**Gait trainer: treadmill with body-weight support, handrails, harness and muscle stimulator**

**Who needs it**
- Rehabilitation clinics that teach people with weak or paralysed legs to walk again.
- One therapist should manage a session, with both hands free for the patient's legs.
- We build about 60 a year, each for a single clinic's order, so one machine must adjust to all of that clinic's patients.

**Patients**
- Up to 120 kg, hanging fully if the legs give way, even from one side of the harness.
- Chest girth 0.9 to 1.15 m; hip to knee 410 to 450 mm.

**Support and walking**
- Support point travels at least 0.7 m up and down under power, and shows how much weight it takes.
- The patient can be lowered without power.
- Belt speed 0.6 to 8 km/h.
- Walking surface at least 950 x 350 mm; step up no more than 140 mm.
- Handrails 850 to 1,000 mm above the belt, 450 to 550 mm apart inside; 1,200 N down on the pair, half on each.

**Stimulation**
- Front and back muscles of thigh and lower leg, both legs, each driven separately and timed by the step.
- At least 80 mA into 1 kilohm.
- Settings from a computer with a USB port.

**Safety**
- One press by the patient stops belt, lift and stimulation. So does falling behind.
- IEC 60601-1 for patient isolation.

**Place**
- Dry clinic room, IP20, ceiling 3.0 m.
- Floor area 2.3 x 0.9 m, without cords.
- 230 V wall sockets, 1,500 W in all.
- No more than 130 kg, delivered in units that two people can carry or roll.

# The design

Positions run from the front handrail posts: forward is plus, rearward minus.

**1. A patient who stops standing sets the loads**

The hoist must hold 1,200 N, centred or all on one side of the harness. The deck sees the same 1,200 N, and each handrail 600 N. Sideways loading matters most for the small parts, because it twists everything above the patient.

**2. One mast in front instead of a portal**

A portal over the belt would be easy on steel: a 0.78 m beam sees 1,200 x 0.78 / 4 = 234 N m. But it would put two more uprights where the therapist works on the legs. I choose a mast in front with a 1,210 mm boom, and accept 1,200 x 1.21 = 1,452 N m at the pivot.

The hook stays between -832 and -1,115 mm, and the frame's feet stand at +150 and -1,330 mm, so a hanging patient cannot tip the frame. The mast leans 4 degrees forward, which puts the pivot 133 mm ahead of the foot and away from the patient's face.

- Mast: 60 x 60 x 5 tube in S355. Below the actuator's lug the moment is 1,200 x 1.157 = 1,390 N m. The slotted section has about 15,400 mm3, so 90 MPa, or 99 with a tenth for the weight of boom and hanger. With the load on one eye, 300 N m sideways adds 17 MPa, which makes 116. A 3 mm wall would see 157 from the patient alone.
- Boom: 60 x 30 x 5, on edge. At its lug's outer end, 1,200 x 0.82 / 10,200 mm3 = 96 MPa, or 106 with a tenth for its own weight. With the load on one eye, 300 N m of twist adds 22 MPa of shear, which makes 113 together. A 4 mm wall would reach 133.

**3. A pushing actuator instead of a winch**

A winch keeps the hook over one spot, but needs a drum, a brake and a strap that wears. A screw actuator under the boom has its brake built in and holds the load without power. It only pushes, so a boom that comes down on the patient presses with no more than its own weight. The price is 283 mm of fore-and-aft travel at the hook.

With the boom level the actuator's lever is 359 mm, so it needs 1,452 / 0.359 = 4.0 kN, plus about a tenth for the boom's own weight. At 40 degrees it needs 3.9 kN. The bought unit gives 8 kN. Its 231 mm stroke takes 39 s at 6 mm/s. A red knob lets the load sink through the brake without power.

**4. A swivel that weighs but cannot drop anyone**

The patient may turn, so the 30 mm spreader bar hangs on a vertical stem in two bushes. With the load on one eye the stem sees 1,200 x 0.25 = 300 N m. At 29.92 mm diameter that is 114 MPa in S355, where 24.92 mm would see 197. The upper bush, 48 mm higher, pushes with 6.3 kN and bends the stem's 17.92 mm end with 59 N m, or 105 MPa. The lower bush needs a hanger 60 mm wide; the fork above it stays at 40. A ring load cell lies under a thrust bearing and a pinned castle nut. It feels no sideways push, but an uneven load presses the stem on its bushes, whose friction takes part of the weight: at 0.05, up to 2 x 6.3 x 0.05 = 0.63 kN with all on one eye. The stem stays captive if the cell breaks.

The patient hangs on 38 mm polyester webbing; the padded vest only positions it. Two buckles a side take up the girth.

**5. Handrails that move in height and width**

Each rail stands on two telescopic posts. Sprung pins in holes at 50 mm pitch give nine heights. For width, sliding cross tubes would lie across the patient's path. Two 140 mm swing arms per rail form a parallelogram instead, and lock at 10, 40 and 70 degrees. The knobs enter holes, because friction alone would slip under a sideways push.

A post sees most when the load is at the rail's end, 280 mm past it: 600 x 1.46 / 1.18 = 740 N. On the arm's 140 mm that bends the 32 x 2 stainless tube; across its pin holes, 740 x 140 / 966 = 107 MPa. Loaded midway, the 32 x 2.5 rail sees 600 x 1.18 / 4 = 177 N m, or 112 MPa.

**6. A low belt with enough pull**

The step-up height calls for thin rollers: 46 mm, on 6202 bearings round fixed shafts. The belt slides on 18 mm film-faced plywood on six rubber mounts. At a friction of 0.15 to 0.25 the patient drags with 180 to 300 N.

A motor on the roller's axis would need about 7 N m at low speed. A 2.2 N m motor with a ribbed belt of 4.2 to 1 gives 2.2 x 4.2 x 0.95 = 8.8 N m, or about 360 N at the belt. At 4,700 rpm that is 10 km/h; I cap it at 8 in the speed controller, to stay within the sockets' 1,500 W. A flywheel steadies slow walking, and its six magnets give 23 pulses a second at 0.5 km/h.

The treadmill stands between the floor rails, and a 16 mm tie rod bolts it to them, so its weight also steadies the handrails.

**7. Eight channels worn on the back**

Four muscle groups on two legs make eight channels, so sixteen sockets. The battery-powered stimulator hooks onto the vest, which keeps the leads short. Angle sensors at hips and knees time the pulses. The knee sensor slides along the thigh strip to suit the leg. The power switch connects the battery either to the board or to the charger, never to both.

**8. One stop chain and hidden cables**

The stop button sits outside the right rail, by the hand. A magnetic key on a lead to the stimulator pulls off if the patient falls behind. With the rails as drawn, the lead's 970 mm or so let him fall back about 380 mm, to 230 mm ahead of the rear caps at the middle of his body. A 0.9 m leg that trails by 15 degrees reaches 900 x 0.26 = 233 mm further back, so a foot can be at the belt's end before the key pulls off. The lift needs most of the lead's length, so a second trip, such as a light barrier ahead of the rear caps, must join the stop chain before release; then to be tested, up to full speed. Button and key each drop the hoist relays, the belt's relay and the stimulation. The load cell's cable runs inside boom and mast, and the stop cable inside the rail. A coiled lead joins the control box to the actuator's motor. Each kind of push-pull plug has its own keys, but the leg sensors' plug, with only one, also enters the other sockets; it and its sockets must get a second key.

**Making 60 a year**

- Frame, mast, boom: standard tube, sawn, jig-drilled, welded, powder-coated. Bores that must line up are reamed after welding.
- Lugs, plates, pans: laser-cut, folded where needed. This asks for one thickness per piece.
- Pins, hubs, bushes: turned.
- Inner posts: polished stainless tube, since paint would wear off in the slides.
- Hood: vacuum-formed ABS over one tool, with 3 degrees of draft.
- Control box, stimulator case, rear caps: printed, as these numbers don't repay a mould.
- Foot strips: extruded PVC, slid over buttons.
- Bought: actuator, motor, speed controller, supplies, load cell, bearings, hooks, buckles, sensors, pendant.

**Assembly and service**

1. Weld and coat the frames; bolt the mast to the base with three M12 bolts.
2. Pin the boom, then the actuator with its control box.
3. Put the swivel's stem in from below, and load cell, bearing and nut from above; pin the nut, hang it all on the boom.
4. Bolt on posts, arms and rails.
5. Pass deck and rollers through the endless belt before screwing them down; add drive, wiring, caps and hood.
6. Bring the treadmill in from the rear, lifted 70 mm so that its tie rod passes over the posts' saddles; lower it and screw it to both rails.
7. Hang the harness, hook on the stimulator, proof-load the hoist.

Four screws free the hood. The belt is tensioned and tracked through holes in the rear caps.

**Check against the brief**

| Target | Verdict |
|---|---|
| 120 kg hanging | Not yet shown. By the sums, with the load on one eye: 116 MPa in the mast, 113 in the boom, 114 in the stem and 1,200 x 0.228 / 2,650 mm3 = 103 in the bar. A fall jerks the straps, and where loads aren't surely known IEC 60601-1 asks for a breaking strength of four times the stress: 470 / 4 = 117 MPa. That leaves the mast 1%, on a guessed tenth: the true weights and the jerk must be worked out, or its wall made thicker. The actuator's maker must confirm a breaking load of 4 x 4.5 = 18 kN. Then to be proof-loaded |
| 0.7 m lift | Met: the boom gives 778 mm. The safety key's lead needs up to about 900 mm with the boom low and the rails high and swung in, and has about 970; one of 760 would pull off early |
| Weight shown, lowering without power | Weight not shown truly under an uneven load: a load-measuring pin between boom and hanger must replace the cell, or the stem run in rolling guides. Lowering met, by the actuator's red knob |
| Girth, leg length | 800 to 1,300 and 370 to 510 mm intended; to be tested on people |
| 0.6 to 8 km/h | Top speed met, 10 without the cap; slow running to be tested |
| Walking surface | Met: 1,067 x 410 mm between hood and rear caps |
| Step up | Met: 122 mm at the rear caps |
| Rail height | Met: 751 to 1,151 mm above the belt |
| Rail gap | Met in steps: 405, 488 or 619 mm with both rails set alike; 446, 512 or 554 mm with one further in |
| Rail load | Met between the posts: 112 MPa in the rails, no more than 107 MPa in the posts. To be tested at the rails' ends, whose overhang also tilts the rail and bends the posts further |
| Separate muscles, USB | Met: eight channels, converter lead. Timing by the step to be tested |
| One therapist, hands free | To be tried in a session |
| 80 mA into 1 kilohm | 100 mA at 120 V intended; to be tested |
| Stops, isolation, IP20 | To be tested, once the second trip and the sensor plug's second key are in |
| Floor area | Met: at most 2,032 mm long, with the rails swung in, and 782 mm wide, with them out |
| Ceiling | Met: 2,735 mm |
| 1,500 W | Met by the sum with the belt capped at 8 km/h. Both drives at full rating would take 180 x 7.2 + 24 x 6 = 1,440 W and leave 4% for converter losses, which will be higher. The cap takes a fifth off the motor's 1,100 W and leaves 60 + 220 = 280 W for losses; to be tested |
| 130 kg, in units for two people | 119 kg estimated without the gas springs, to be weighed; the treadmill rolls on two wheels and the frame unbolts |

**Trade-offs I accept**

- There is no spring in the support, so the relief varies through a step and the straps must be kept taut.
- The belt has electrical braking only, and its bearings have shields only.

**Not yet safe to lean on**

Nothing brakes a handrail while both its pins are out; it is held by hand, and if it slips it can crush fingers. A gas spring at each post must carry most of the rail's weight, but not all, so that a rail left unpinned sinks slowly and can't pass for locked; its force and its place are to be worked out, as the guides' pins cross the tube.

The model that follows doesn't have these springs yet, and they hold up its release.

Supply and motor use the same two-pole plug on the hoist board, 45 mm apart; only short motor wires prevent a swap. One of them needs a different plug first. The speed cap is set at the first run.

design.py (build123d, millimetres) builds the pieces and their assembly, and ends with product, the parts list, where each made piece names the folder of its shop programs. Its other words: bodies: what moves as one, the first standing still; joins: how the copies of a body hold; joints: a tree, each at 0 in the pose drawn; stops: copies that meet at the end of a range; loops: pins that close a linkage; couples: gears, screws, belts and cables; cables: drawn only; order: each copy with the way it comes from, and how far; show: about six seconds of the product at work; carries: the load of its use; yearly: how many are made in a year; spec: the ratings, loads, sizes and flows of such a product; drives: what moves each axis; tools: tool points with their payload. Part 1 of 5:

FILE: design.py
"""Gait trainer: treadmill, unloading boom, handrails, harness and muscle stimulator.
x runs to the patient's right, y forward to the mast, z up."""

import functools
import math

from build123d import *


def sin(a): return math.sin(math.radians(a))
def cos(a): return math.cos(math.radians(a))
def tan(a): return math.tan(math.radians(a))


PX, NX, PY, NY, PZ, NZ = (1, 0, 0), (-1, 0, 0), (0, 1, 0), (0, -1, 0), (0, 0, 1), (0, 0, -1)
SIDES = (-1, 1)
FIT, PLAY = 0.04, 0.08                               # grip of a press fit; play of a pin, half of which its bush loses when pressed in


def hole(at, along, d, depth, **more):
    """A hole from a face. more: tap and tap_depth (d is then the thread), pitch, countersink, ream."""
    return dict(at=at, along=along, d=d, depth=depth, **more)


# ---------------------------------------------------------------- base
TUBE, TUBE_R, RAIL_WALL = 60, 5, 2.5
FOOT_H, PLUG_T = 8, 3
RAIL_X, RAIL_Z, RAIL_FRONT, RAIL_REAR = 350, FOOT_H + TUBE / 2, 182, -1362
RAIL_IN = RAIL_X - TUBE / 2
POST_Y, SPARE_POST_Y, SADDLE_BOLTS = (0, -1180), -970, (-40, 40)
FOOT_Y, RAIL_TOP_Y = (150, -1330), (-305, -845)
TIE_Y, TIE_Z, TIE_D = -770, -17, 16
TIE_LUG = (40, 6, 14)                                # two lugs weld the tie rod to the treadmill, so that its screws bolt treadmill to frame: base, thickness, radius
TIE_SLEEVE, MAST_SLEEVE = (14, 2.5), (20, 3.5)       # diameter and wall; they keep the bolts from crushing the tubes
RAIL_HOLES = ([hole((-TUBE / 2, y + b, 0), PX, 9, TUBE) for y in (*POST_Y, SPARE_POST_Y) for b in SADDLE_BOLTS]
              + [hole((-TUBE / 2, TIE_Y, TIE_Z), PX, TIE_SLEEVE[0] + 0.2, TUBE)]
              + [hole((0, y, TUBE / 2), NZ, 9, 6) for y in FOOT_Y + RAIL_TOP_Y]
              + [hole((0, y, -TUBE / 2), PZ, 11, 6) for y in FOOT_Y])
TIE_HOLES = [hole((s * RAIL_IN, 0, 0), (-s, 0, 0), 8, 30, tap=8, tap_depth=24, point=True) for s in SIDES]

# ---------------------------------------------------------------- mast, in its own raked frame
MAST_RAKE, MAST_WALL, MAST_FOOT, MAST_TOP, PIVOT_H = 4, 5, -26, 1928, 1900
MAST = Pos(0, -38, 33) * Rot(-MAST_RAKE, 0, 0)
CROSS_WALL, STUB_H = 4, 52
MAST_BOLTS = [(-14, -8), (14, -8), (0, 66)]
FORK_DEPTH = 38                                      # of the boom's notch, under the pivot
MAST_JOINT = 1840                                    # the notched head is welded on and dressed flush
SLOT_H, SLOT_W, SLOT_L = 1288, 16, 38
PENDANT_H = 1040                                     # where the pendant is parked
STOP_LEAD_H, LINK_H, CABLE_HOLE = 880, 30, 16        # where the leads of stop button and belt link enter
SPARE_H, SPARE_D = (628, 708), 6.5                   # two holes in the left face
CROSS_HOLES = [hole((x, -TUBE / 2, z), PY, MAST_SLEEVE[0] + 0.2, TUBE) for x, z in MAST_BOLTS[:2]]
STUB_HOLES = [hole((0, -TUBE / 2, MAST_BOLTS[2][1] - TUBE / 2), PY, MAST_SLEEVE[0] + 0.2, TUBE)]
MAST_HOLES = ([hole((x, -TUBE / 2, z), PY, MAST_SLEEVE[0] + 0.2, TUBE) for x, z in MAST_BOLTS]
              + [hole((0, -TUBE / 2, 950), PY, 6, 6)] + [hole((-TUBE / 2, 0, z), PX, SPARE_D, 6) for z in SPARE_H]
              + [hole((TUBE / 2, 0, z), NX, CABLE_HOLE, 6) for z in (LINK_H, STOP_LEAD_H)])
HEAD_HOLES = [hole((-TUBE / 2, 0, PIVOT_H), PX, 16, TUBE, ream=16)]
LUG_T, LUG_R, LUG_BUSH_D, CLEVIS_PIN = 8, 14, 16, 12  # each lug has a bronze bush for a shoulder screw
MAST_LUG_PIN, MAST_LUG_BASE = (57, 0), (-62, 15)     # out from the mast and along it
MAST_LUG_H, TONGUE, TONGUE_Y = 1145, 48, -24         # the lug's tongue passes through the mast and is welded in both walls
TONGUE_SLOT, TONGUE_R = (LUG_T + 0.4, TONGUE + 2), 1

# ---------------------------------------------------------------- boom: -y back along it from the pivot
BOOM_ANGLE, BOOM_RANGE = 24.5, (0, 40)
BOOM_W, BOOM_H, BOOM_WALL, BOOM_R, BOOM_L, BOOM_TAIL, NOSE_R = 30, 60, 5, 6, 1210, 22, 24.5
BOOM_LUG_AT, BOOM_LUG_PIN, BOOM_LUG_BASE = 350, (55, 0), (-42, 28)
HUB_D, HUB_L, BUSH_D, BUSH_L, BUSH_FLANGE, PIN_D = 24.9, 43, 19, 16, 3, 16
NOSE_BUSH_D, NOSE_BUSH_L, NOSE_PIN_D = 18, 33, 14
PIN_SHORT = 0.2                                      # at each end, so that the screws always draw the cheeks tight
NOSE_L = 30                                          # the rounded nose is welded on and dressed flush
BOOM_CABLE_Y = -6
BOOM_HOLES = [hole((-BOOM_W / 2, 0, 0), PX, 25, BOOM_W), hole((0, BOOM_CABLE_Y, -BOOM_H / 2), PZ, CABLE_HOLE, 6)]
NOSE_HOLES = [hole((-BOOM_W / 2, 0, 0), PX, NOSE_BUSH_D, BOOM_W, ream=NOSE_BUSH_D)]
LUG_HOLES = {pin: [hole((*pin, LUG_T), NZ, LUG_BUSH_D, LUG_T, ream=LUG_BUSH_D)] for pin in (MAST_LUG_PIN, BOOM_LUG_PIN)}
PIVOT = (MAST * Pos(0, 0, PIVOT_H)).position
BOOM = Pos(PIVOT) * Rot(-BOOM_ANGLE, 0, 0)
TIP = (BOOM * Pos(0, -BOOM_L, 0)).position

# ---------------------------------------------------------------- actuator: z from its lower pin to its upper pin
LOW_PIN = (MAST * Pos(0, -TUBE / 2 - MAST_LUG_PIN[0], MAST_LUG_H)).position
TOP_PIN = (BOOM * Pos(0, -BOOM_LUG_AT, -BOOM_H / 2 - BOOM_LUG_PIN[0])).position
ACT_L = (TOP_PIN - LOW_PIN).length
ACT = Pos(LOW_PIN) * Rot(math.degrees(math.atan2(LOW_PIN.Y - TOP_PIN.Y, TOP_PIN.Z - LOW_PIN.Z)), 0, 0)
CLEVIS_D, CLEVIS_GAP, ROD_D, ROD_L, GUIDE_D, GUIDE_FROM, GUIDE_TO = 30, 9, 23, 540, 36, 140, 552
WORM_AT, MOTOR_CAN_D, MOTOR_CAN_END, ACT_FACE = (-42, 76), 80, 166, -40
CAN_SEAM, CAN_SEAM_X, CAN_SEAM_ANGLE = (80, 1.2), 117, 25   # where the halves of the motor's cover meet: length and width
RELEASE_AT, RELEASE_PULL = (38, 16, 70), 8           # the red knob that lowers the patient without power
CLEVIS_THREADS = (16, 30)                            # beyond the shoulders of the lower and upper screw


def stroke(angle):
    """How far the rod stands out of its drawn place with the boom at this angle."""
    pin = (Pos(PIVOT) * Rot(-angle, 0, 0) * Pos(0, -BOOM_LUG_AT, -BOOM_H / 2 - BOOM_LUG_PIN[0])).position
    return round((pin - LOW_PIN).length - ACT_L, 1)


# control box: z points left, away from the actuator; x points rearward, y along the spindle
BOX = ACT * Location(Plane((ACT_FACE, -30, 82), x_dir=NY, z_dir=NX))
BOX_W, BOX_H, BOX_DEEP, BOX_LID, BOX_WALL, BOX_R = 96, 124, 84, 26, 3, 10
BOX_SCREWS = [(x, y) for x in (-6, 26) for y in (-26, 14)]
BOX_POSTS, BOX_BOARD_Z = [(x, y) for x in (-37, 37) for y in (-48, 48)], 54
SUPPLY, SUPPLY_SCREWS, SUPPLY_Z = (51, 102, 29), [(x, y) for x in (-22, 22) for y in (-47.5, 47.5)], 11  # 2 x 4 inch open-frame supply
BOX_SOCKETS = [(-20, -22), (-20, 2), (-20, 26), (16, -22)]               # in the lid: pendant, belt link, load cell, stop button
BOX_GLANDS, BOX_FUSE = [(-8, 38), (30, 69)], (-30, 69)                   # on the rear wall: mains, motor; fuse
LID_RIBS, LID_RIB = (4, 10, 16), (76, 3, 1.5)                            # from the seam; length, width, height
HOIST_BOARD, BOARD_T = (84, 106), 1.6
HOIST_PLUGS = {"pendant": (-35, -27), "link": (-35, -3), "cell": (-35, 22), "stop": (-8, -45), "supply": (0, 45), "motor": (30, 12)}

# ---------------------------------------------------------------- hanger and spreader: from the boom's tip
HANG = Pos(TIP)
HANG_W, HANG_D, HANG_WALL, HANG_TOP, HANG_SPLIT, HANG_GAP, HANG_END = 40, 60, 3, 28, -99, 3, -178
GUARD_W = 60                                         # below the fork the hanger is wider, for the stem's lower bush
HANG_NOTCHES, FORK_NOTCH, GUARD_NOTCH, CHEEK_R = (-82, -2), 33, 16, 16   # floors of the front and rear notch, and their width; the round corners of the cheeks
BAR_Z, BAR_D, EYE_X, EYE_T = -200, 30, 250, 8        # the bar is solid
BOSS_D, BOSS_H, BOSS_ROUND = 44, 38, 3
BOSS_LOW, BOSS_TOP = BAR_Z - BOSS_H / 2, BAR_Z + BOSS_H / 2
# The bar swivels like a crane's hook. Its stem runs in two bushes of the anchor, which take the 300 N m of the rated load on one eye (114 MPa in the stem).
# The load cell lies on the anchor, under a thrust bearing and a pinned nut: it feels only the weight, and nothing falls if it breaks
ANCHOR, ANCHOR_LOW, ANCHOR_SEAT, ANCHOR_TOP, HORN_Y = (33.6, 53.6, 3), HANG_END + GUARD_NOTCH, -95, -74, -15   # a horn behind the seat keeps the cell from turning
STEM_BUSH, TOP_BUSH, TOP_BUSH_Z = (30, 34, 15), (18, 20, 15), -113   # bore, outside, length
CELL, CELL_SPIGOT, CELL_OUTLET, THRUST = (13, 32, 12), 2, (12.5, -12), (12, 26, 9)   # bore, outside, height; the bearing is a 51101
CELL_TOP = ANCHOR_SEAT + CELL[2]
CASTLE, CASTLE_Z = (16, 10, 15, 3.5), CELL_TOP + THRUST[2]   # DIN 935 M12: its crown's diameter, foot and top, and the width of its slots
STEM_NECK, STEM_ROOT, STEM_LIFT, STEM_TOP, STEM_THREAD = 37, 1, 0.5, -57, (12, 21)   # the neck stops the empty bar's rise
STEM_PIN, STEM_PIN_Z = (3, 18), CASTLE_Z + 12
STEM_HOLES = [hole((0, STEM_THREAD[0] / 2, STEM_PIN_Z), NY, STEM_PIN[0], STEM_THREAD[0])]
ANCHOR_Y, ANCHOR_SCREW_Z = ANCHOR[1] / 2 + HANG_WALL - HANG_D / 2, -82   # the screw draws the anchor to the rear wall for welding, and stays as a second link
FORK_HOLES = [hole((-HANG_W / 2, 0, 0), PX, NOSE_PIN_D, HANG_W, ream=NOSE_PIN_D), hole((0, -HANG_D / 2, ANCHOR_SCREW_Z), PY, 8.5, 6)]
ANCHOR_HOLES = [hole((0, HANG_WALL - HANG_D / 2, ANCHOR_SCREW_Z), PY, 8, 17, tap=8, tap_depth=15.5)]
ANCHOR_BORES = [hole((0, 0, z), along, d, abs(TOP_BUSH_Z - 1 - z), countersink=d + 1) for z, along, d in ((ANCHOR_LOW, PZ, STEM_BUSH[1]), (ANCHOR_SEAT, NZ, TOP_BUSH[1]))]
BAR_END, BAR_START, BAR_SPIGOT = EYE_X - EYE_T / 2, 12, EYE_T - 0.2
EYE_R, EYE_LOW_R, EYE_DROP, EYE_HOLE, EYE_SEAT = 22, 31, 54, 36, 15
HOOK_WIRE, HOOK_R, HOOK_L, HOOK_W, HOOK_CORNER, STRAP_LEAN = 6, 11, 78, 52, 6, 14

# ---------------------------------------------------------------- posts and handrails
SADDLE_T, SADDLE_L, SADDLE_IN, SADDLE_LEG, SADDLE_R = 4, 110, 60.8, 57, 4
POST_D, POST_WALL, POST_FOOT, COLLAR_Z, COLLAR_TOP, COLLAR_D, COLLAR_LAP = 40, 2, FOOT_H + TUBE + SADDLE_T, 710, 760, 48, 6
POST_BORE, INNER_D, INNER_WALL, INNER_FOOT, INNER_TOP = POST_D - 2 * POST_WALL, 32, 2, 340, 1019
INDEX_Z, INDEX_PITCH, INDEX_STEPS, INDEX_D, INDEX_PULL = 735, 50, range(-3, 6), 6.5, 7
LINER_L, LINER_FLANGE, GUIDE_L = 48, 2, 24
GUIDE_Z = (INNER_FOOT, 534)                          # the lower guide keeps the post from jamming, the upper one from pulling out
LINER_SCREW_Z, LINER_SCREW_IN = COLLAR_TOP - 8, 1.2  # the screw's tip stands in a hole of the liner
PIN_BOSS, PIN_BOSS_AT = (20, 12.5), 31               # diameter and length; its face from the post's axis
PIN_BOSS_HOLES = [hole((0, 0, 0), NZ, 12, PIN_BOSS[1] + 6, tap=12, pitch=1.5, tap_depth=PIN_BOSS[1] + 3.5)]
GUIDE_PIN_Z = [z + GUIDE_L / 2 for z in GUIDE_Z]     # a pin crosses each guide and the post
INNER_HOLES = [hole((0, -INNER_D / 2, INDEX_Z + k * INDEX_PITCH), PY, INDEX_D, INNER_D) for k in INDEX_STEPS] + [hole((-INNER_D / 2, 0, z), PX, 4, INNER_D) for z in GUIDE_PIN_Z]
COLLAR_HOLES = [hole((0, -COLLAR_D / 2, INDEX_Z - COLLAR_Z), PY, PIN_BOSS[0] + 0.2, 14), hole((0, COLLAR_D / 2, INDEX_Z - COLLAR_Z), NY, INDEX_D, 10),
                hole((-COLLAR_D / 2, 0, LINER_SCREW_Z - COLLAR_Z), PX, 4, 10, tap=4, tap_depth=8.5)]
LINER_HOLES = [hole((0, -POST_BORE / 2, INDEX_Z - COLLAR_TOP + LINER_L), PY, INDEX_D, POST_BORE), hole((-POST_BORE / 2, 0, LINER_SCREW_Z - COLLAR_TOP + LINER_L), PX, 4.2, 4)]
GUIDE_HOLES = [hole((-POST_BORE / 2, 0, GUIDE_L / 2), PX, 4 - FIT, POST_BORE, ream=4 - FIT)]
EYE_D, EYE_H, JOURNAL_D, SHOULDER, RING_H, RING_STEP = 40, 35, 25, 3, 6, (28, 3)
RING_GROOVE = (27, RING_H, RING_H + 1.4)             # takes the cap's bead
JOURNAL_L, ARM_Z = EYE_H + 0.4, INNER_TOP + SHOULDER
ARM_L, ARM_BAR, ARM_ANGLE, ARM_RANGE = 140, (8, 30), 10, (10, 70)
KNOB_L, TRACK_R, TRACK_W, TRACK_CUTTER = 16, 11, 8.6, 16    # the knob's tip runs in a track round the post head, whose ends stop the arm
TRACK_Z, TRACK_ARC = SHOULDER + EYE_H / 2, (ARM_RANGE[1] - ARM_RANGE[0]) / 2 + 6.5
JOURNAL_R = (JOURNAL_D - PLAY) / 2
LOCK_D, LOCK_DEPTH = 8.2, 4.5                        # the knobs lock the arms in holes: the stub's at both ends of the range, the post head's midway
LOCK_R = JOURNAL_R - LOCK_DEPTH - (LOCK_D / 2 - 3.4) / tan(59)   # where a knob's tip bottoms
KNOB_PITCH, KNOB_OUT, KNOB_OFF = 1.25, 1620, 3960    # degrees that free it, and that take it out
HEAD_LOCKS = [hole((JOURNAL_R, 0, TRACK_Z), NX, LOCK_D, LOCK_DEPTH, point=True)]
STUB_LOCKS = {s: [hole((-JOURNAL_R * sin(a), s * JOURNAL_R * cos(a), EYE_H / 2), (sin(a), -s * cos(a), 0), LOCK_D, LOCK_DEPTH, point=True) for a in ARM_RANGE] for s in SIDES}
ARM_EYE_HOLES = [hole((0, EYE_D / 2, EYE_H / 2), NY, 8, 14, tap=8, tap_depth=11)]
GRIP_D, GRIP_WALL, GRIP_Z, GRIP_OVER, GRIP_R, GRIP_BEND, GRIP_TAIL, STUB_D = 32, 2.5, 1114, 70, 220, 55, 52, 28
GRIP_L = POST_Y[0] - POST_Y[1] + 2 * GRIP_OVER
STUB_RISE = GRIP_Z - ARM_Z - EYE_H                   # from the stub's shoulder to the rail's axis
STUB_DOTS = {s: [hole((-STUB_D / 2 * sin(a), s * STUB_D / 2 * cos(a), -4), (sin(a), -s * cos(a), 0), 2, 0.5, point=True) for a in (*ARM_RANGE, sum(ARM_RANGE) / 2)]
             for s in SIDES}                         # with a dot over the knob, a knob meets its locking hole
STOP_Y, STOP_CASE, STOP_OFF, STOP_SCREWS = -640, (48, 38), 43, (-32, 32)   # the stop button sits outside the right rail, by the patient's hand
LIFT_RANGE = [COLLAR_TOP + LINER_FLANGE - ARM_Z, COLLAR_TOP - LINER_L - GUIDE_Z[1] - GUIDE_L]

BED_HALF, BED_TUBE, BED_WALL, BED_R, BED_Z, BED_FRONT, BED_REAR = 297, (20, 40), 2, 3, 68, -275, -1745
BED_X, BED_IN, BED_LOW, BED_TOP = BED_HALF - BED_TUBE[0] / 2, BED_HALF - BED_TUBE[0], BED_Z - BED_TUBE[1] / 2, BED_Z + BED_TUBE[1] / 2
BED_CROSS_Y, HOOD_SCREW_Y, HOOD_SCREW_Z, CAP_SCREW_Y = (-640, -1575), (-292, -550), 76, (-1685, -1725)
HOOD_WINDOW, HOOD_SPACER = (-335, 26, 78), 0.8       # the notch in the hood's side shows a hole in the tube
SIDE_HOLES = ([hole((-BED_TUBE[0] / 2, y, HOOD_SCREW_Z - BED_Z), PX, 3.3, BED_TUBE[0]) for y in HOOD_SCREW_Y]
              + [hole((-BED_TUBE[0] / 2, HOOD_WINDOW[0], 0), PX, 8, BED_TUBE[0])] + [hole((0, y, -BED_TUBE[1] / 2), PZ, 3.3, 5) for y in CAP_SCREW_Y])
ROLLER_D, ROLLER_WALL, ROLLER_HALF, ROLLER_Z, DRIVE_Y, IDLER_Y = 46, 3, 240, 88, -510, -1710
BEARING, BEARING_RING, HUB_FLANGE, ROLLER_HUB_L = (15, 35, 11), 21.4, 3, 28   # 6202
ROLLER_SEAT, SHAFT_SEAT = (41, 26), BEARING[0] - 0.02   # bored for the hubs; the standing inner rings slide on
BEARING_X = ROLLER_HALF + HUB_FLANGE                 # outer face of each bearing
FLOAT = {-1: 0, 1: 1.5}                              # the left bearing locates each roller, the right one may slide so far each way
SHAFT_D, SHAFT_HALF, SHAFT_BOLT_X, SHAFT_FLAT, SHAFT_FLAT_X, CLIP = 18, 276.5, 262, 11, 250, (12, 23, 1.3)
DRIVE_SHAFT_HOLES = [hole((SHAFT_FLAT / 2, 0, s * SHAFT_BOLT_X), NX, 6.6, SHAFT_FLAT) for s in SIDES]
IDLER_SHAFT_HOLES = [hole((BEARING[0] / 2, 0, s * SHAFT_BOLT_X), NX, 8, BEARING[0] + 5, tap=8, tap_depth=BEARING[0] + 3) for s in SIDES]
SEAT = (25, 30, 25)
SEAT_HOLES = [hole((SHAFT_BOLT_X - BED_IN + SEAT[0] / 2, 0, SEAT[2] / 2), NZ, 6, 20, tap=6, tap_depth=16, point=True)]
TAKE_T, TAKE_FRONT, TAKE_SLOT, TAKE_Z, END_PLATE_IN = 4, -1692, (15.3, -1738), (56, 106), 250
TAKE_BOLT_L, IDLER_BACK = 60, TAKE_SLOT[1] + BEARING[0] / 2   # threaded to their heads, the bolts draw the idler 20 further back: 1.6% of the belt, beyond the 0.4% by which it is stretched as drawn
END_PLATE_HOLE = 9
WALK_W, WALK_T = 410, 1.6
DECK_T, DECK_HALF, DECK_FRONT, DECK_REAR, DECK_TOP = 18, 294, -560, -1665, ROLLER_Z + ROLLER_D / 2
MOUNT_D, MOUNT_H, MOUNT_X, MOUNT_Y, LEDGE = 30, 20, 255, (-680, -1110, -1540), (40, 40, 6)
LEDGE_TOP = DECK_TOP - DECK_T - MOUNT_H
LEDGE_HOLES = [hole((0, 0, LEDGE[2]), NZ, 6, LEDGE[2] + 4, tap=6, tap_depth=LEDGE[2] + 2.5)]
BUTTON_Y, BUTTON_X, BUTTON = (-740, -1170, -1600), 255, (14, 2, 24, 3.5)      # neck and head: diameter, height
BUTTON_PILOT = (2.6, 12)
TOE_T, TOE_HALF, TOE_WALL, TOE_Y, TOE_RISE, TOE_TOP = 2, 265, 210, (-560, -586), 5, 135   # an angle over the belt that shuts the gap under the hood
TOE_SCREWS, TOE_PILOT, TOE_HOLE = [(s * BUTTON_X, -576) for s in SIDES], (3, 12.5), 4.5
STRIP_IN, STRIP_OUT, STRIP_FRONT, STRIP_TOP, STRIP_SKIRT, STRIP_T = 212, 300, -599, 119.5, 88, 2.5
STRIP_RIBS, STRIP_RIB = [228 + 13 * k for k in range(5)], (7, 1.5)
CAP_IN, CAP_OUT, CAP_Z, CAP_END, CAP_WALL, CAP_KEY = 208, 300.5, (45, 122), -1785, 2.8, 15
CAP_ROOF, CAP_SEAT_T, CAP_SEAT_X, CAP_SEAT_FRONT = 3.5, 5, (214, 289), DECK_REAR - 3   # the patient steps up on the caps: each roof lies on a steel angle that bridges the roller's end
CAP_SEAT_TOP, CAP_RIB_X, CAP_RIB_T = CAP_Z[1] - CAP_ROOF, (250, 274), 3                # ribs prop the round end on the take-up plate
WHEEL_D, WHEEL_W, WHEEL_Y, WHEEL_X, WHEEL_LUG_T, AXLE_D = 44, 36, -1635, 275, 6, 12
WHEEL_LUG_X = WHEEL_X - WHEEL_W / 2 - 0.5 - WHEEL_LUG_T
PAN_T, PAN_HALF, PAN_FRONT, PAN_REAR, PAN_LIP, PAN_SKIRT, BEND_R = 3, 290, -268, -462, 96, 25, 3
PAN_FEET = [(s * 252, -305) for s in SIDES]
MOTOR_Y, MOTOR_Z, MOTOR_D, MOTOR_X, MOTOR_SHAFT, ARMATURE_D = -390, 100, 90, (-165, 25), (15, -199), 58
MOTOR_SCREWS, BRACKET_T, BRACKET_X, BRACKET_Y, BRACKET_LIP = (-125, -55), 6, (-178, -15), (-305, -460), 88
BRACKET_SLOTS, BRACKET_SLOT, TENSION = [(x, MOTOR_Y + s * 52) for x in (-145, -35) for s in SIDES], (16, 6.6), (-90, 76)
PICKUP_X, PICKUP_SCREW_Y, MAGNET_R = -172, MOTOR_Y - 52, 44
MAGNETS = [(MAGNET_R * sin(a), MAGNET_R * cos(a)) for a in range(0, 360, 60)]   # 23 pulses a second at 0.5 km/h
BRACKET_HOLES = ([hole((x, MOTOR_Y, BED_LOW), PZ, 6.6, BRACKET_T, countersink=13.5) for x in MOTOR_SCREWS]
                 + [hole((PICKUP_X, PICKUP_SCREW_Y, BED_LOW + BRACKET_T), NZ, 4, BRACKET_T + 4, tap=4, tap_depth=BRACKET_T + 2),
                    hole((TENSION[0], BRACKET_Y[0], TENSION[1]), NY, 6, BRACKET_T + 5, tap=6, tap_depth=BRACKET_T + 3)])
FLY_D, FLY_X, FLY_HUB, SMALL_D, BIG_D, PULLEY_X = 100, (-208, -180), (33, 13), 20, 88, (-236, -214)
RIBS, RIB_PITCH, RIB_BACK, RIB_X = 8, 2.34, 1.7, -225                       # ISO 9982 PJ
FLY_HOLES = [hole((FLY_HUB[0] / 2, 0, FLY_X[1] + FLY_HUB[1] / 2), NX, 5, 13, tap=5, tap_depth=11.5)] + [hole((*at, FLY_X[1]), NZ, 6.1, 3, point=True) for at in MAGNETS]
DRIVER, DRIVER_AT, FILTER, FILTER_AT = (130, 110, 52), (120, -400), (45, 52, 28), (232, -395)
DRIVER_SCREWS = [(DRIVER_AT[0] + a * 57, DRIVER_AT[1] + b * 47) for a in SIDES for b in SIDES]
FILTER_SCREWS, EARTH_AT = [(FILTER_AT[0], FILTER_AT[1] + s * 35) for s in SIDES], [(205, -300), (25, -300)]   # earth studs: inlet, motor
INLET_X, INLET_Z, INLET_CUT, INLET_SCREWS, LINK_X = 130, 72, (47.5, 27.5), (-29, 29), 75   # IEC 60320 C14 with switch and fuse
PAN_VENTS = [(x, -395) for x in range(-5, 50, 14)] + [(x, -395) for x in range(-265, -225, 14)]
PAN_HOLES = ([hole((x, y, BED_LOW), NZ, 3, 7, tap=3, tap_depth=5) for x, y in DRIVER_SCREWS + FILTER_SCREWS] + [hole((x, y, BED_LOW), NZ, 4, PAN_T + 1) for x, y in EARTH_AT]
             + [hole((INLET_X + x, PAN_FRONT, INLET_Z), NY, 3, 7, tap=3, tap_depth=5) for x in INLET_SCREWS]
             + [hole((x, y, BED_LOW), NZ, 8.7, PAN_T) for x, y in BRACKET_SLOTS])
HOOD_T, HOOD_SHEET, HOOD_RIM, HOOD_REAR, HOOD_HALF, HOOD_DRAFT = 2.4, 4, BED_LOW, -598, 297.4, 3
HOOD_FRONT, HOOD_CREST, HOOD_ARC, HOOD_NOSE_R, HOOD_CROWN, HOOD_EDGE = -251, (-385, 172), 600, 55, 3200, 6
LANE_X, LANE_W, LANE_AT, LANE_SLOPE, LANE_FLARE = 250, 52, (-480, 142.5), 10.5, 50
HOOD_BAY, HOOD_INLET = (205, 14), (55, 170, 92)      # rear cut-out, front notch
HOOD_HOLES = [hole((s * 305, y, HOOD_SCREW_Z), (-s, 0, 0), 5, 10) for s in SIDES for y in HOOD_SCREW_Y]

# ---------------------------------------------------------------- harness
# The vest wraps the front and the sides, and its wings slide under the back panel. Two buckles on each side draw it to a girth of 800 to 1300; it is drawn at 900.
VEST_Y, VEST_W, VEST_D, VEST_R, VEST_T = -1055, 330, 200, 70, 5
WING_END, WING_PLAY, BACK_WRAP = 55, 0.2, 60         # the wings end so far from the spine; the back panel reaches so many degrees round its corners
VEST_BACK = VEST_Y - VEST_D / 2
VEST_EDGES = {  # lower and upper edge, as length from the panel's end and height; then the upper edge's height in the middle
    "vest": ([(0, 1235), (45, 1235), (105, 1165), (220, 1165), (295, 1235)], [(0, 1505), (200, 1505), (278, 1625)], 1600),
    "back_panel": ([(0, 1235)], [(0, 1580), (45, 1636)], 1648)}
# The patient hangs on webbing alone: each suspension strap is box-stitched onto its groin strap behind, and onto that strap's band in front.
WEB_W, WEB_T, STRAP_END, STRAP_LAP, BACK_BAR = 38, 2, 1500, 144, 0.9
CHEST_Z, UNDERARM_Z, WAIST_Z, CHEST_END, BUCKLE_GAP = 1566, 1460, 1324, 128, 29
BACK_BAND, BACK_BAND_Z = (126, 38), 1390
BUCKLE_T, WEAVE_R, STOP_LAP = 5, 3.2, 14             # every end that is set by hand is folded back and sewn, so that it can't pull through its slide or lock
SLIDE_L, SLIDE_BAR, SLIDE_WRAP, SLIDE_OFF = 28, 4.2, 65, 22   # both plies go under a slide's outer bars and over its middle one: their angle, and the run from there to the buckle
BELT_TAIL, GROIN_TAIL = 70, (50, 25)                 # past the slides behind; the groin strap's spare 200 follows it round so many degrees, and on
WAIST_R, SIDE_LOCK, SIDE_TAILS = 51, 27, ((90, 135), (80, 145))   # the belts' corners; the side buckles' ladder locks; their spare 240, right and left: angle round the corner, and on
SIDE_LAP, SIDE_KNEE = 25, 10                         # a side strap is sewn to the back panel over so many degrees; its bend toward the buckle
GROIN_X, GROIN_Z, GROIN_LEAN, GROIN_UP, GROIN_L, GROIN_R = 74, 1300, 7.5, 312, 335, 70   # where it crosses the waist; how far it runs up and down from there
LEG_BUCKLE = -74                                     # in front, along the groin strap
LOCK_BAR, LOCK_AT, LOCK_PITCH, LOCK_WRAP = 6, 34, 13, 60   # ladder lock: its bars, its top bar under the hook, its middle bar under that, the tail's wrap past half a turn
TAIL_L, TAIL_FLOPS, LOOSE_END = 105, ((70, 50), (40, 12)), (40, 36, 250, 35)   # the tails stand out before they hang, left and right: angle, length; the loose end: lap, angle, length, slant
CASE_STRAP, CASE_STRAP_Z, CASE_CLIP = (3, 84, 12), 1258, (26, 46)   # two straps on the back panel: from, to, width; the case hooks over both and lifts off

# legs: strips with angle sensors, inside the cuffs
LEG_LEAN, LEG_KINK, HIP_Z = 4.5, (55, 40), 1095      # the thigh strip turns inward so far below the hip, on this radius
LEG_POSE = {-1: (-1080, 12, 15.5, 19.5), 1: (-1125, 35, 2, 10)}   # hip's y; angles of the hip, thigh and shank strips
HIP_RANGE, KNEE_RANGE = (-25, 60), (0, 90)           # from a straight leg
STRIP_W, LEG_T, STRIP_GAP, THIGH_L, SHANK_L = 24, 2, 15, 505, 340
HIP_L, HIP_T, HIP_HEAD, HIP_TAPE = 125, 3, 64, (56, 1)   # the stiff hip strip ends in a disc, whose hook tape sticks anywhere in the vest's lining and peels off
PADDLE_TOP, PADDLE_W = 285, 36
# The knee paddle slides along the thigh strip's slot, and two thumb nuts clamp it before the cuffs are wrapped: hip to knee 370 to 510, for patients of 1.5 to 2.05 m
THIGH_RANGE, THIGH_END, THIGH_SLOT_W, PADDLE_SCREWS, PADDLE_HOLE = (370, 510), 352, 4.3, (300, 335), 4.5
THIGH_SLOT = [screw + length - THIGH_L for screw, length in zip(PADDLE_SCREWS, THIGH_RANGE)]
CUFF_T, CUFF_FLAT, CUFF_LAP, CUFF_SPARE = 2.5, 32, 40, (50, 45)   # loop-faced elastic: its outer end laps so many degrees; the thigh's spare end: angle, length
HOOK_TAPE, SHANK_CLIP_AT = (20, 88, 1), 210          # the tape is sewn on each cuff's inner end
CUFFS = {"Thigh": (66, 92, 222), "Knee": (56, 94, 405), "Calf": (45, 100, 135), "Ankle": (30, 98, 335)}  # inner radius, width, from the joint above
PADS, PAD_PLACES = {"Thigh": 70, "Knee": 60, "Calf": 60, "Ankle": 80}, (-90, 90)   # electrodes: their arcs, in front and behind
CHANNELS = [(cuffs, angle) for cuffs in (("Thigh", "Knee"), ("Calf", "Ankle")) for angle in PAD_PLACES]   # each pair lies along one muscle
PAD_H, PAD_T, SENSOR_D, SENSOR_H, SENSOR_TAB = 50, 1.5, 26, 13, (18, 45, 2.5)

# stimulator: x to the right, y up, z away from the patient
CASE = Pos(0, VEST_BACK - 2 * WEB_T - 0.3, 1216) * Rot(90, 0, 0)
CASE_TOP, CASE_LOW, CASE_H, CASE_R, CASE_WALL, CASE_SEAM, CASE_SHOULDER, CASE_FACE = 206, 178, 142, 14, 2.5, 15, 37, 49
CASE_INSETS = [(CASE_SHOULDER, 0, 0), (44, 5, 2.5), (CASE_FACE, 17, 8)]       # height, from the sides, from top and bottom
CASE_DIP = 4                                                                  # of its hollow top
CASE_POSTS = [(s * x, y) for s in SIDES for x, y in ((82, 46), (76, -42))]
PANEL, PANEL_Y, PANEL_T = (66, 84), 6, 0.8
FIELD, FIELD_FLOOR = (160, 143, 87), CASE_FACE - 0.4                          # the sunk field round keypad and jacks: its width above and below, its height
JACKS = [(s * x, 36 - 21 * k) for s in SIDES for x in (64, 45) for k in range(4)]
PORTS, PORT_Z, PLUGGED = (-64, -39, -13, 13, 39, 64), 26, (0, 1, 4, 5)
SIDE_PORTS = {"switch": -22, "charger": 2, "halt": 27}                        # along the right wall
ROCKER, ROCKER_TABS = (19, 12.7), (7, 3, -17)                                 # the power switch's body; pitch, row and end of its six tabs
STIM_BOARD, STIM_BOARD_Y, STIM_BOARD_Z = (140, 104), 7, 38
STIM_SCREWS = [(s * x, y) for s in SIDES for x, y in ((28, -39), (39, 47))]
BATTERY, BATTERY_Y = (70, 37, 18), -26
STIM_PLUGS = {"computer": (-20, 54), "halt": (21, 53), "battery": (33, -8), "keypad": (0, PANEL_Y - 25)}
PORT_PLUG_Y, JACK_PIN_HOLE = -39, 1.7

KEYINGS = {"Socket": ("Plug", 3, 0), "Computer socket": ("Computer plug", 4, 40), "Charger socket": (None, 2, 60), "Halt socket": ("Halt plug", 2, 80),
           "Pendant socket": ("Pendant plug", 6, 100), "Link socket": ("Link plug", 6, 130), "Cell socket": ("Cell plug", 4, 170), "Stop socket": ("Stop plug", 5, 205)}

# ISO fasteners: head diameter and height; nuts: across flats, height, height with insert; washers: bore, outside, thickness
BUTTON_HEAD = {4: (7.6, 2.2), 6: (10.5, 3.3), 8: (14, 4.4), 10: (17.5, 5.5)}
CAP_HEAD = {6: (10, 6), 8: (13, 8), 10: (16, 10)}
PAN_HEAD = {2.9: (5.5, 2.4), 3: (5.6, 2.4), 3.5: (6.6, 2.9), 4: (8, 3.1), 4.2: (8, 3.5)}
NUT = {8: (13, 6.8, 9.2), 10: (16, 8.4, 11.4), 12: (18, 10.8, 14.4)}
WASHER = {4: (4.3, 9, 0.8), 6: (6.4, 12, 1.6), 8: (8.4, 16, 1.6), 10: (10.5, 20, 2), 12: (13, 24, 2.5)}

# Turned pieces, as (diameter, z) from the lower end up: the outside, then the bore. A third number is a chamfer.
M = {6: (14, 18), 8: (16, 20), 10: (18, 23)}         # blind threads: depth of thread and of the drilled hole
TURNED = {
    "mast_sleeve": ([(MAST_SLEEVE[0], 0, 2), (MAST_SLEEVE[0], TUBE, 2)], [(MAST_SLEEVE[0] - 2 * MAST_SLEEVE[1], z) for z in (0, TUBE)]),   # the weld fills the chamfers flush, and the washers bear on it
    "boom_hub": ([(HUB_D, 0, 0.5), (HUB_D, HUB_L, 0.5)], [(BUSH_D, 0, 0.5), (BUSH_D, HUB_L, 0.5)]),
    "boom_bush": ([(25, 0, 0.3), (25, BUSH_FLANGE), (BUSH_D + FIT, BUSH_FLANGE), (BUSH_D + FIT, BUSH_FLANGE + BUSH_L, 0.4)], [(PIN_D, 0, 0.4), (PIN_D, BUSH_FLANGE + BUSH_L, 0.4)]),
    "boom_pin": ([(PIN_D - PLAY, PIN_SHORT, 0.8), (PIN_D - PLAY, TUBE - PIN_SHORT, 0.8)], []),
    "nose_bush": ([(NOSE_BUSH_D + FIT, 0, 0.5), (NOSE_BUSH_D + FIT, NOSE_BUSH_L, 0.5)], [(NOSE_PIN_D, 0, 0.4), (NOSE_PIN_D, NOSE_BUSH_L, 0.4)]),
    "nose_pin": ([(NOSE_PIN_D - PLAY, PIN_SHORT, 0.6), (NOSE_PIN_D - PLAY, HANG_W - PIN_SHORT, 0.6)], []),
    "lug_bush": ([(LUG_BUSH_D + FIT, 0, 0.4), (LUG_BUSH_D + FIT, LUG_T, 0.4)], [(CLEVIS_PIN + PLAY, 0, 0.3), (CLEVIS_PIN + PLAY, LUG_T, 0.3)]),
    "spreader_boss": ([(BOSS_D, BOSS_LOW, BOSS_ROUND), (BOSS_D, BOSS_TOP, BOSS_ROUND), (STEM_NECK, BOSS_TOP), (STEM_NECK, ANCHOR_LOW - STEM_LIFT),
                       (STEM_BUSH[0] - PLAY, ANCHOR_LOW - STEM_LIFT, STEM_ROOT), (STEM_BUSH[0] - PLAY, TOP_BUSH_Z - 3, 1.5), (TOP_BUSH[0] - PLAY, TOP_BUSH_Z - 3, STEM_ROOT),
                       (TOP_BUSH[0] - PLAY, TOP_BUSH_Z + TOP_BUSH[2], 0.5), (STEM_THREAD[0], TOP_BUSH_Z + TOP_BUSH[2]), (STEM_THREAD[0], STEM_TOP, 1.2)], []),
    "spreader_arm": ([(BAR_D, BAR_START), (BAR_D, BAR_END), (EYE_SEAT - 0.3, BAR_END), (EYE_SEAT - 0.3, BAR_END + BAR_SPIGOT, 0.4)], []),
    "collar": ([(COLLAR_D, -COLLAR_LAP, 1), (COLLAR_D, COLLAR_TOP - COLLAR_Z, 1)], [(POST_D + 0.3, -COLLAR_LAP, 0.5), (POST_D + 0.3, 0), (POST_BORE, 0), (POST_BORE, COLLAR_TOP - COLLAR_Z, 0.5)]),
    "liner": ([(POST_BORE + 0.08, 0, 0.5), (POST_BORE + 0.08, LINER_L), (42, LINER_L), (42, LINER_L + LINER_FLANGE, 0.5)], [(INNER_D + 0.3, 0), (INNER_D + 0.3, LINER_L + LINER_FLANGE, 0.5)]),
    "post_guide": ([(POST_BORE - 0.4, 0, 0.5), (POST_BORE - 0.4, GUIDE_L)], [(INNER_D - 0.08, 0), (INNER_D - 0.08, GUIDE_L, 0.4)]),
    "post_head": ([(INNER_D - 2 * INNER_WALL - 0.3, -12, 1), (INNER_D - 2 * INNER_WALL - 0.3, 0), (INNER_D, 0), (INNER_D, SHOULDER), (JOURNAL_D - PLAY, SHOULDER), (JOURNAL_D - PLAY, SHOULDER + JOURNAL_L, 0.8)], []),
    "rail_stub": ([(STUB_D, -STUB_RISE + 7), (STUB_D, 0), (JOURNAL_D - PLAY, 0), (JOURNAL_D - PLAY, JOURNAL_L, 0.8)], []),
    "arm_eye": ([(EYE_D, 0, 1), (EYE_D, EYE_H, 1)], [(JOURNAL_D, 0, 0.5), (JOURNAL_D, EYE_H, 0.5)]),
    "end_ring": ([(INNER_D, 0, 0.4), (INNER_D, RING_H), (RING_STEP[0], RING_H), (RING_STEP[0], RING_H + RING_STEP[1], 0.5)], [(6.6, 0), (6.6, 4), (12, 4), (12, RING_H + RING_STEP[1])]),
    "roller_hub": ([(ROLLER_SEAT[0] + 0.1, 0, 1), (ROLLER_SEAT[0] + 0.1, ROLLER_HUB_L - HUB_FLANGE), (ROLLER_D - 1, ROLLER_HUB_L - HUB_FLANGE), (ROLLER_D - 1, ROLLER_HUB_L, 0.5)],
                   [(29, 0), (29, ROLLER_HUB_L - BEARING[2]), (BEARING[1] - 2 * FIT, ROLLER_HUB_L - BEARING[2]), (BEARING[1] - 2 * FIT, ROLLER_HUB_L, 0.5)]),
    "wheel_axle": ([(AXLE_D - 0.2, 0, 0.3), (AXLE_D - 0.2, WHEEL_W + 1, 0.3)], [(8.5, 0), (8.5, WHEEL_W + 1)]),
    "strip_button": ([(BUTTON[0], 0), (BUTTON[0], BUTTON[1]), (BUTTON[2], BUTTON[1]), (BUTTON[2], BUTTON[1] + BUTTON[3], 0.8)], [(4.2, 0), (4.2, BUTTON[1] + BUTTON[3] - 1.9), (8, BUTTON[1] + BUTTON[3])]),
    "flywheel": ([(SMALL_D, PULLEY_X[0], 0.5), (SMALL_D, FLY_X[0]), (FLY_D, FLY_X[0], 1), (FLY_D, FLY_X[1], 1), (FLY_HUB[0], FLY_X[1]), (FLY_HUB[0], FLY_X[1] + FLY_HUB[1], 1)], []),
    "roller_pulley": ([(BIG_D, PULLEY_X[0], 0.6), (BIG_D, PULLEY_X[1], 0.6)], [(ROLLER_D - 0.1, PULLEY_X[0], 0.8), (ROLLER_D - 0.1, PULLEY_X[1], 0.8)]),
}
ROUNDS = {                                           # (radius, z) of the centre and the radius of each arc in these outlines
    "spreader_boss": [(BOSS_D / 2 - BOSS_ROUND, z, BOSS_ROUND) for z in (BOSS_LOW + BOSS_ROUND, BOSS_TOP - BOSS_ROUND)]
    + [((d - PLAY) / 2 + STEM_ROOT, z + STEM_ROOT, STEM_ROOT) for d, z in ((STEM_BUSH[0], ANCHOR_LOW - STEM_LIFT), (TOP_BUSH[0], TOP_BUSH_Z - 3))]}
SHAFT_ENDS = {s: [(SHAFT_D, s * (BEARING_X - BEARING[2] - FLOAT[s])), (SHAFT_SEAT, s * (BEARING_X - BEARING[2] - FLOAT[s])), (SHAFT_SEAT, s * SHAFT_HALF, 0.8)] for s in SIDES}
TURNED["shaft"] = (SHAFT_ENDS[-1][::-1] + SHAFT_ENDS[1], [])
ROLLER_BORE = [(ROLLER_SEAT[0], ROLLER_HALF, 0.5), (ROLLER_SEAT[0], ROLLER_HALF - ROLLER_SEAT[1]), (ROLLER_D - 2 * ROLLER_WALL, ROLLER_HALF - ROLLER_SEAT[1])]
CLIP_GROOVES = {s: (CLIP[0], s * (BEARING_X + FLOAT[s]), s * (BEARING_X + FLOAT[s] + CLIP[2] + 0.05)) for s in SIDES}   # DIN 6799 12
END_THREADS = {                                      # thread, z of its mouth, way in
    "boom_pin": [(10, PIN_SHORT, 1), (10, TUBE - PIN_SHORT, -1)], "nose_pin": [(6, PIN_SHORT, 1), (6, HANG_W - PIN_SHORT, -1)], "spreader_arm": [(10, BAR_END + BAR_SPIGOT, -1)],
    "post_head": [(6, SHOULDER + JOURNAL_L, -1)], "rail_stub": [(6, JOURNAL_L, -1)]}
FLY_BORE = hole((0, 0, FLY_X[1] + FLY_HUB[1]), NZ, MOTOR_SHAFT[0] + 0.02, 35, ream=MOTOR_SHAFT[0] + 0.02, point=True)
GROOVES = [RIB_X + RIB_PITCH * (k - (RIBS - 1) / 2) for k in range(RIBS)]
GROOVE_DEPTH, GROOVE_ROOT, GROOVE_ANGLE = 2, 0.5, 40

# ================================================================ features that many pieces share
LOW = (Align.CENTER, Align.CENTER, Align.MIN)
CUT = Mode.SUBTRACT


def peg(at, along, d, length, mode=Mode.ADD):
    with Locations(Plane(at, z_dir=along)):
        Cylinder(d / 2, length, align=LOW, mode=mode)


def block(x, y, z, mode=Mode.ADD):
    with Locations((min(x), min(y), min(z))):
        Box(abs(x[1] - x[0]), abs(y[1] - y[0]), abs(z[1] - z[0]), align=Align.MIN, mode=mode)


def pad(plane, w, h, r, amount, mode=Mode.ADD):
    with BuildSketch(plane) as outline:
        RectangleRounded(w, h, r)
    extrude(outline.sketch, amount, mode=mode)


def lathe(points, mode=Mode.ADD):
    """Revolves (radius, z) points about z."""
    with BuildSketch(Plane.XZ) as profile:
        Polygon(*points, align=None)
    revolve(profile.sketch, Axis.Z, mode=mode)


def tap_drill(d, pitch=None):
    return round(d - (pitch or {3: 0.5, 4: 0.7, 5: 0.8, 6: 1, 8: 1.2, 10: 1.5}[d]), 2)


def drilled(holes):
    for h in holes:
        at, way = Vector(h["at"]), Vector(h["along"])
        d = tap_drill(h["d"], h.get("pitch")) if "tap" in h else h["d"]
        peg(at - way * 0.5, way, d, h["depth"] + 0.5 + 0.01 * (not h.get("point")), CUT)
        if "tap" in h:
            peg(at - way * 0.5, way, h["d"], h["tap_depth"] + 0.5, CUT)
        if h.get("point"):
            with Locations(Plane(at + way * h["depth"], z_dir=way)):
                Cone(d / 2, 0, d / 2 / tan(59), align=LOW, mode=CUT)
        if "countersink" in h:
            with Locations(Plane(at, z_dir=way)):
                Cone(h["countersink"] / 2, 0, h["countersink"] / 2, align=LOW, mode=CUT)

def contour(steps, inside=False):
    """(diameter, z, chamfer) steps as (radius, z) points."""
    line = [(p[0] / 2, p[1]) for p in steps]
    out = 1 if inside else -1
    line = [(line[0][0] + out, line[0][1]), *line, (line[-1][0] + out, line[-1][1])]
    points = []
    for k, step in enumerate(steps, 1):
        if len(step) < 3:
            points.append(line[k])
            continue
        for near in (line[k - 1], line[k + 1]):
            way = (Vector(*near) - Vector(*line[k])).normalized() * step[2]
            points.append((round(line[k][0] + way.X, 4), round(line[k][1] + way.Y, 4)))
    return points


def turned(name):
    outside, bore = TURNED[name]
    outer = contour(outside)
    lathe(outer + (contour(bore, True) if bore else [(0, outer[0][1]), (0, outer[-1][1])])[::-1])
    drilled([hole((0, 0, z), (0, 0, way), d, M[d][1], tap=d, tap_depth=M[d][0], point=True) for d, z, way in END_THREADS.get(name, [])])


def groove(d, a, b):
    lathe([(d / 2, a), (d + 10, a), (d + 10, b), (d / 2, b)], CUT)


def box_tube(plane, w, h, wall, r, start, end):
    with BuildSketch(plane.offset(start)) as section:
        RectangleRounded(w, h, r)
        RectangleRounded(w - 2 * wall, h - 2 * wall, r - wall, mode=CUT)
    extrude(section.sketch, end - start)


def round_tube(d, wall, start, end):
    lathe([(d / 2 - wall, start), (d / 2, start), (d / 2, end), (d / 2 - wall, end)])


ALONG_X, ALONG_Y = Plane.YZ, Plane((0, 0, 0), x_dir=PZ, z_dir=PY)


def track(start, heading, moves):
    """Stations (x, y, heading) of a line of straights (length) and bends (angle, radius); a positive angle turns left."""
    stations = [(*start, heading)]
    for move in moves:
        x, y, a = stations[-1]
        if isinstance(move, tuple):
            b, r = a + move[0], math.copysign(move[1], move[0])
            stations.append((x + r * (sin(b) - sin(a)), y - r * (cos(b) - cos(a)), b))
        else:
            stations.append((x + move * cos(a), y + move * sin(a), a))
    return stations


def folded(plane, start, heading, moves, t, width):
    """A strip of thickness t whose middle follows the track in the plane, width/2 to each side of it."""
    stations = track(start, heading, moves)
    with BuildSketch(plane) as section:
        with BuildLine():
            edges = [[(x - k * sin(a), y + k * cos(a)) for x, y, a in stations] for k in (t / 2, -t / 2)]
            for edge in edges:
                for a, b, move, station in zip(edge, edge[1:], moves, stations):
                    TangentArc(a, b, tangent=(cos(station[2]), sin(station[2]))) if isinstance(move, tuple) else Line(a, b)
            Line(edges[0][0], edges[1][0])
            Line(edges[0][-1], edges[1][-1])
        make_face()
    extrude(section.sketch, width / 2, both=True)


def lug_outline(pin, base, tongue=False):
    """A gusset from a base on the y axis to a round tip about its pin."""
    with BuildSketch() as outline:
        with BuildLine():
            ends = []
            for y, turn in zip(base, (-1, 1)):
                reach = Vector(0, y) - Vector(*pin)
                a = math.degrees(math.atan2(reach.Y, reach.X)) - turn * math.degrees(math.acos(LUG_R / reach.length))
                ends.append((pin[0] + LUG_R * cos(a), pin[1] + LUG_R * sin(a)))
            Polyline(ends[0], (0, base[0]), (0, base[1]), ends[1])
            ThreePointArc(ends[1], (pin[0] + LUG_R, pin[1]), ends[0])
        make_face()
        if tongue:
            with Locations((-TUBE / 2, TONGUE_Y)):
                Rectangle(TUBE, TONGUE)
    return outline.sketch


# ================================================================ base and mast
def make_floor_rail():
    with BuildPart() as p:
        box_tube(ALONG_Y, TUBE, TUBE, RAIL_WALL, TUBE_R, RAIL_REAR, RAIL_FRONT)
        drilled(RAIL_HOLES)
    return p.part


def make_cross_member():
    with BuildPart() as p:
        box_tube(ALONG_X, TUBE, TUBE, CROSS_WALL, TUBE_R + 1, -RAIL_IN, RAIL_IN)
        drilled(CROSS_HOLES)
    return p.part


def make_mast_stub():
    with BuildPart() as p:
        box_tube(Plane.XY, TUBE, TUBE, CROSS_WALL, TUBE_R + 1, 0, STUB_H)
        drilled(STUB_HOLES)
    return p.part


def make_tie_rod():
    with BuildPart() as p:
        peg((-RAIL_IN, 0, 0), PX, TIE_D, 2 * RAIL_IN)
        drilled(TIE_HOLES)
    return p.part


def make_tie_lug():
    (base, t, r), rise = TIE_LUG, BED_LOW - RAIL_Z - TIE_Z
    with BuildPart() as p:
        with BuildSketch():
            with BuildLine():
                Polyline((-r, 0), (-base / 2, rise), (base / 2, rise), (r, 0))
                ThreePointArc((r, 0), (0, -r), (-r, 0))
            make_face()
            Circle(TIE_D / 2 + 0.2, mode=CUT)
        extrude(amount=t, dir=PZ)
    return p.part


def make_tie_sleeve():
    with BuildPart() as p:
        round_tube(*TIE_SLEEVE, 0, TUBE)
    return p.part


def make_mast_sleeve():
    with BuildPart() as p:
        turned("mast_sleeve")
    return p.part


def notch(face, w, floor, top, r, depth):
    """A notch from the tube's end down to floor, through one wall."""
    pad(Plane((0, face, top), x_dir=PX, z_dir=(0, -math.copysign(1, face), 0)), w, 2 * abs(top - floor), r, depth, CUT)


def make_mast():
    with BuildPart() as p:
        box_tube(Plane.XY, TUBE, TUBE, MAST_WALL, TUBE_R + 2, MAST_FOOT, MAST_JOINT)
        with BuildSketch(Plane.XZ.offset(TUBE / 2)):
            with Locations((0, SLOT_H)):
                SlotOverall(SLOT_L, SLOT_W, rotation=90)
        extrude(amount=-6, mode=CUT)
        pad(Plane((0, -TUBE / 2, MAST_LUG_H + TONGUE_Y), x_dir=NX, z_dir=PY), *TONGUE_SLOT, TONGUE_R, TUBE, CUT)
        drilled(MAST_HOLES)
    return p.part


def make_mast_head():
    with BuildPart() as p:
        box_tube(Plane.XY, TUBE, TUBE, MAST_WALL, TUBE_R + 2, MAST_JOINT, MAST_TOP)
        for s in SIDES:
            notch(s * TUBE / 2, TUBE - 2 * MAST_WALL, PIVOT_H - FORK_DEPTH, MAST_TOP, 5, 6)
        drilled(HEAD_HOLES)
    return p.part


def make_mast_lug():
    with BuildPart() as p:
        extrude(lug_outline(MAST_LUG_PIN, MAST_LUG_BASE, tongue=True), LUG_T, dir=PZ)
        drilled(LUG_HOLES[MAST_LUG_PIN])
    return p.part


# ================================================================ boom, hanger, spreader
NOSE_FLAT, NOSE_COVE = 13, 7  # the round nose runs straight on, then up a cove that cuts the tube's top and bottom square


def make_boom():
    with BuildPart() as p:
        box_tube(ALONG_Y, BOOM_H, BOOM_W, BOOM_WALL, BOOM_R, NOSE_L - BOOM_L, BOOM_TAIL)
        drilled(BOOM_HOLES)
    return p.part


def make_boom_nose():
    y, z = NOSE_FLAT + NOSE_COVE, NOSE_R + NOSE_COVE
    with BuildPart() as p:
        box_tube(ALONG_Y, BOOM_H, BOOM_W, BOOM_WALL, BOOM_R, -NOSE_R - 1, NOSE_L)
        with BuildSketch(Plane.YZ):
            with BuildLine():
                Polyline((y, z), (y, 40), (-40, 40), (-40, -40), (y, -40), (y, -z))
                for s in SIDES:
                    TangentArc((NOSE_FLAT, s * NOSE_R), (y, s * z), tangent=(1, 0))
                    Line((0, s * NOSE_R), (NOSE_FLAT, s * NOSE_R))
                ThreePointArc((0, -NOSE_R), (-NOSE_R, 0), (0, NOSE_R))
            make_face()
        extrude(amount=BOOM_W, both=True, mode=CUT)
        drilled(NOSE_HOLES)
    return p.part


def make_boom_lug():
    with BuildPart() as p:
        extrude(lug_outline(BOOM_LUG_PIN, BOOM_LUG_BASE), LUG_T, dir=PZ)
        drilled(LUG_HOLES[BOOM_LUG_PIN])
    return p.part


def make_lug_bush():
    with BuildPart() as p:
        turned("lug_bush")
    return p.part


def round_cheeks(y, z):
    """Rounds the corner of the hanger's tube that lies at y, z."""
    with BuildSketch(Plane.YZ) as corner:
        with Locations((y - math.copysign(CHEEK_R / 2, y), z - math.copysign(CHEEK_R / 2, z))):
            Rectangle(CHEEK_R, CHEEK_R)
        with Locations((y - math.copysign(CHEEK_R, y), z - math.copysign(CHEEK_R, z))):
            Circle(CHEEK_R, mode=CUT)
    extrude(corner.sketch, HANG_W, both=True, mode=CUT)


def make_hanger_fork():
    with BuildPart() as p:
        box_tube(Plane.XY, HANG_W, HANG_D, HANG_WALL, TUBE_R, HANG_SPLIT, HANG_TOP)
        for s, floor in zip((1, -1), HANG_NOTCHES):
            notch(s * HANG_D / 2, FORK_NOTCH, floor, HANG_TOP, 5, 6)
        round_cheeks(HANG_D / 2, HANG_TOP)
        drilled(FORK_HOLES)
    return p.part


def make_cell_guard():
    with BuildPart() as p:
        box_tube(Plane.XY, GUARD_W, HANG_D, HANG_WALL, TUBE_R, HANG_END, HANG_SPLIT - HANG_GAP)
        for s in SIDES:
            notch(s * HANG_D / 2, GUARD_W - 2 * HANG_WALL, ANCHOR_LOW, HANG_END, 5, 6)
        round_cheeks(-HANG_D / 2, HANG_END)
    return p.part


def make_cell_anchor():
    with BuildPart() as p:
        pad(Plane((0, ANCHOR_Y, ANCHOR_LOW)), *ANCHOR, ANCHOR_TOP - ANCHOR_LOW)
        pad(Plane((0, ANCHOR_Y, ANCHOR_LOW)), ANCHOR[0] + GUARD_W - HANG_W, *ANCHOR[1:], HANG_SPLIT - HANG_GAP - ANCHOR_LOW)  # fills the guard
        block((-HANG_W, HANG_W), (HORN_Y, HANG_D), (ANCHOR_SEAT, ANCHOR_TOP), CUT)
        drilled(ANCHOR_BORES + ANCHOR_HOLES)
    return p.part


def make_spreader_arm():
    with BuildPart() as p:
        turned("spreader_arm")
        peg((-BAR_D, 0, 0), PX, BOSS_D, 2 * BAR_D, CUT)
    return p.part


def make_spreader_eye():
    lean = math.degrees(math.asin((EYE_LOW_R - EYE_R) / EYE_DROP))
    top, low = (EYE_R * cos(lean), EYE_R * sin(lean)), (EYE_LOW_R * cos(lean), EYE_LOW_R * sin(lean) - EYE_DROP)
    with BuildPart() as p:
        with BuildSketch():
            with BuildLine():
                ThreePointArc(top, (0, EYE_R), (-top[0], top[1]))
                ThreePointArc(low, (0, -EYE_DROP - EYE_LOW_R), (-low[0], low[1]))
                for s in SIDES:
                    Line((s * top[0], top[1]), (s * low[0], low[1]))
            make_face()
            Circle(EYE_SEAT / 2, mode=CUT)
            with Locations((0, -EYE_DROP)):
                Circle(EYE_HOLE / 2, mode=CUT)
        extrude(amount=EYE_T, dir=PZ)
    return p.part


def make_boom_hub():
    with BuildPart() as p:
        turned("boom_hub")
    return p.part


def make_boom_bush():
    with BuildPart() as p:
        turned("boom_bush")
    return p.part


def make_boom_pin():
    with BuildPart() as p:
        turned("boom_pin")
    return p.part


def make_nose_bush():
    with BuildPart() as p:
        turned("nose_bush")
    return p.part


def make_nose_pin():
    with BuildPart() as p:
        turned("nose_pin")
    return p.part
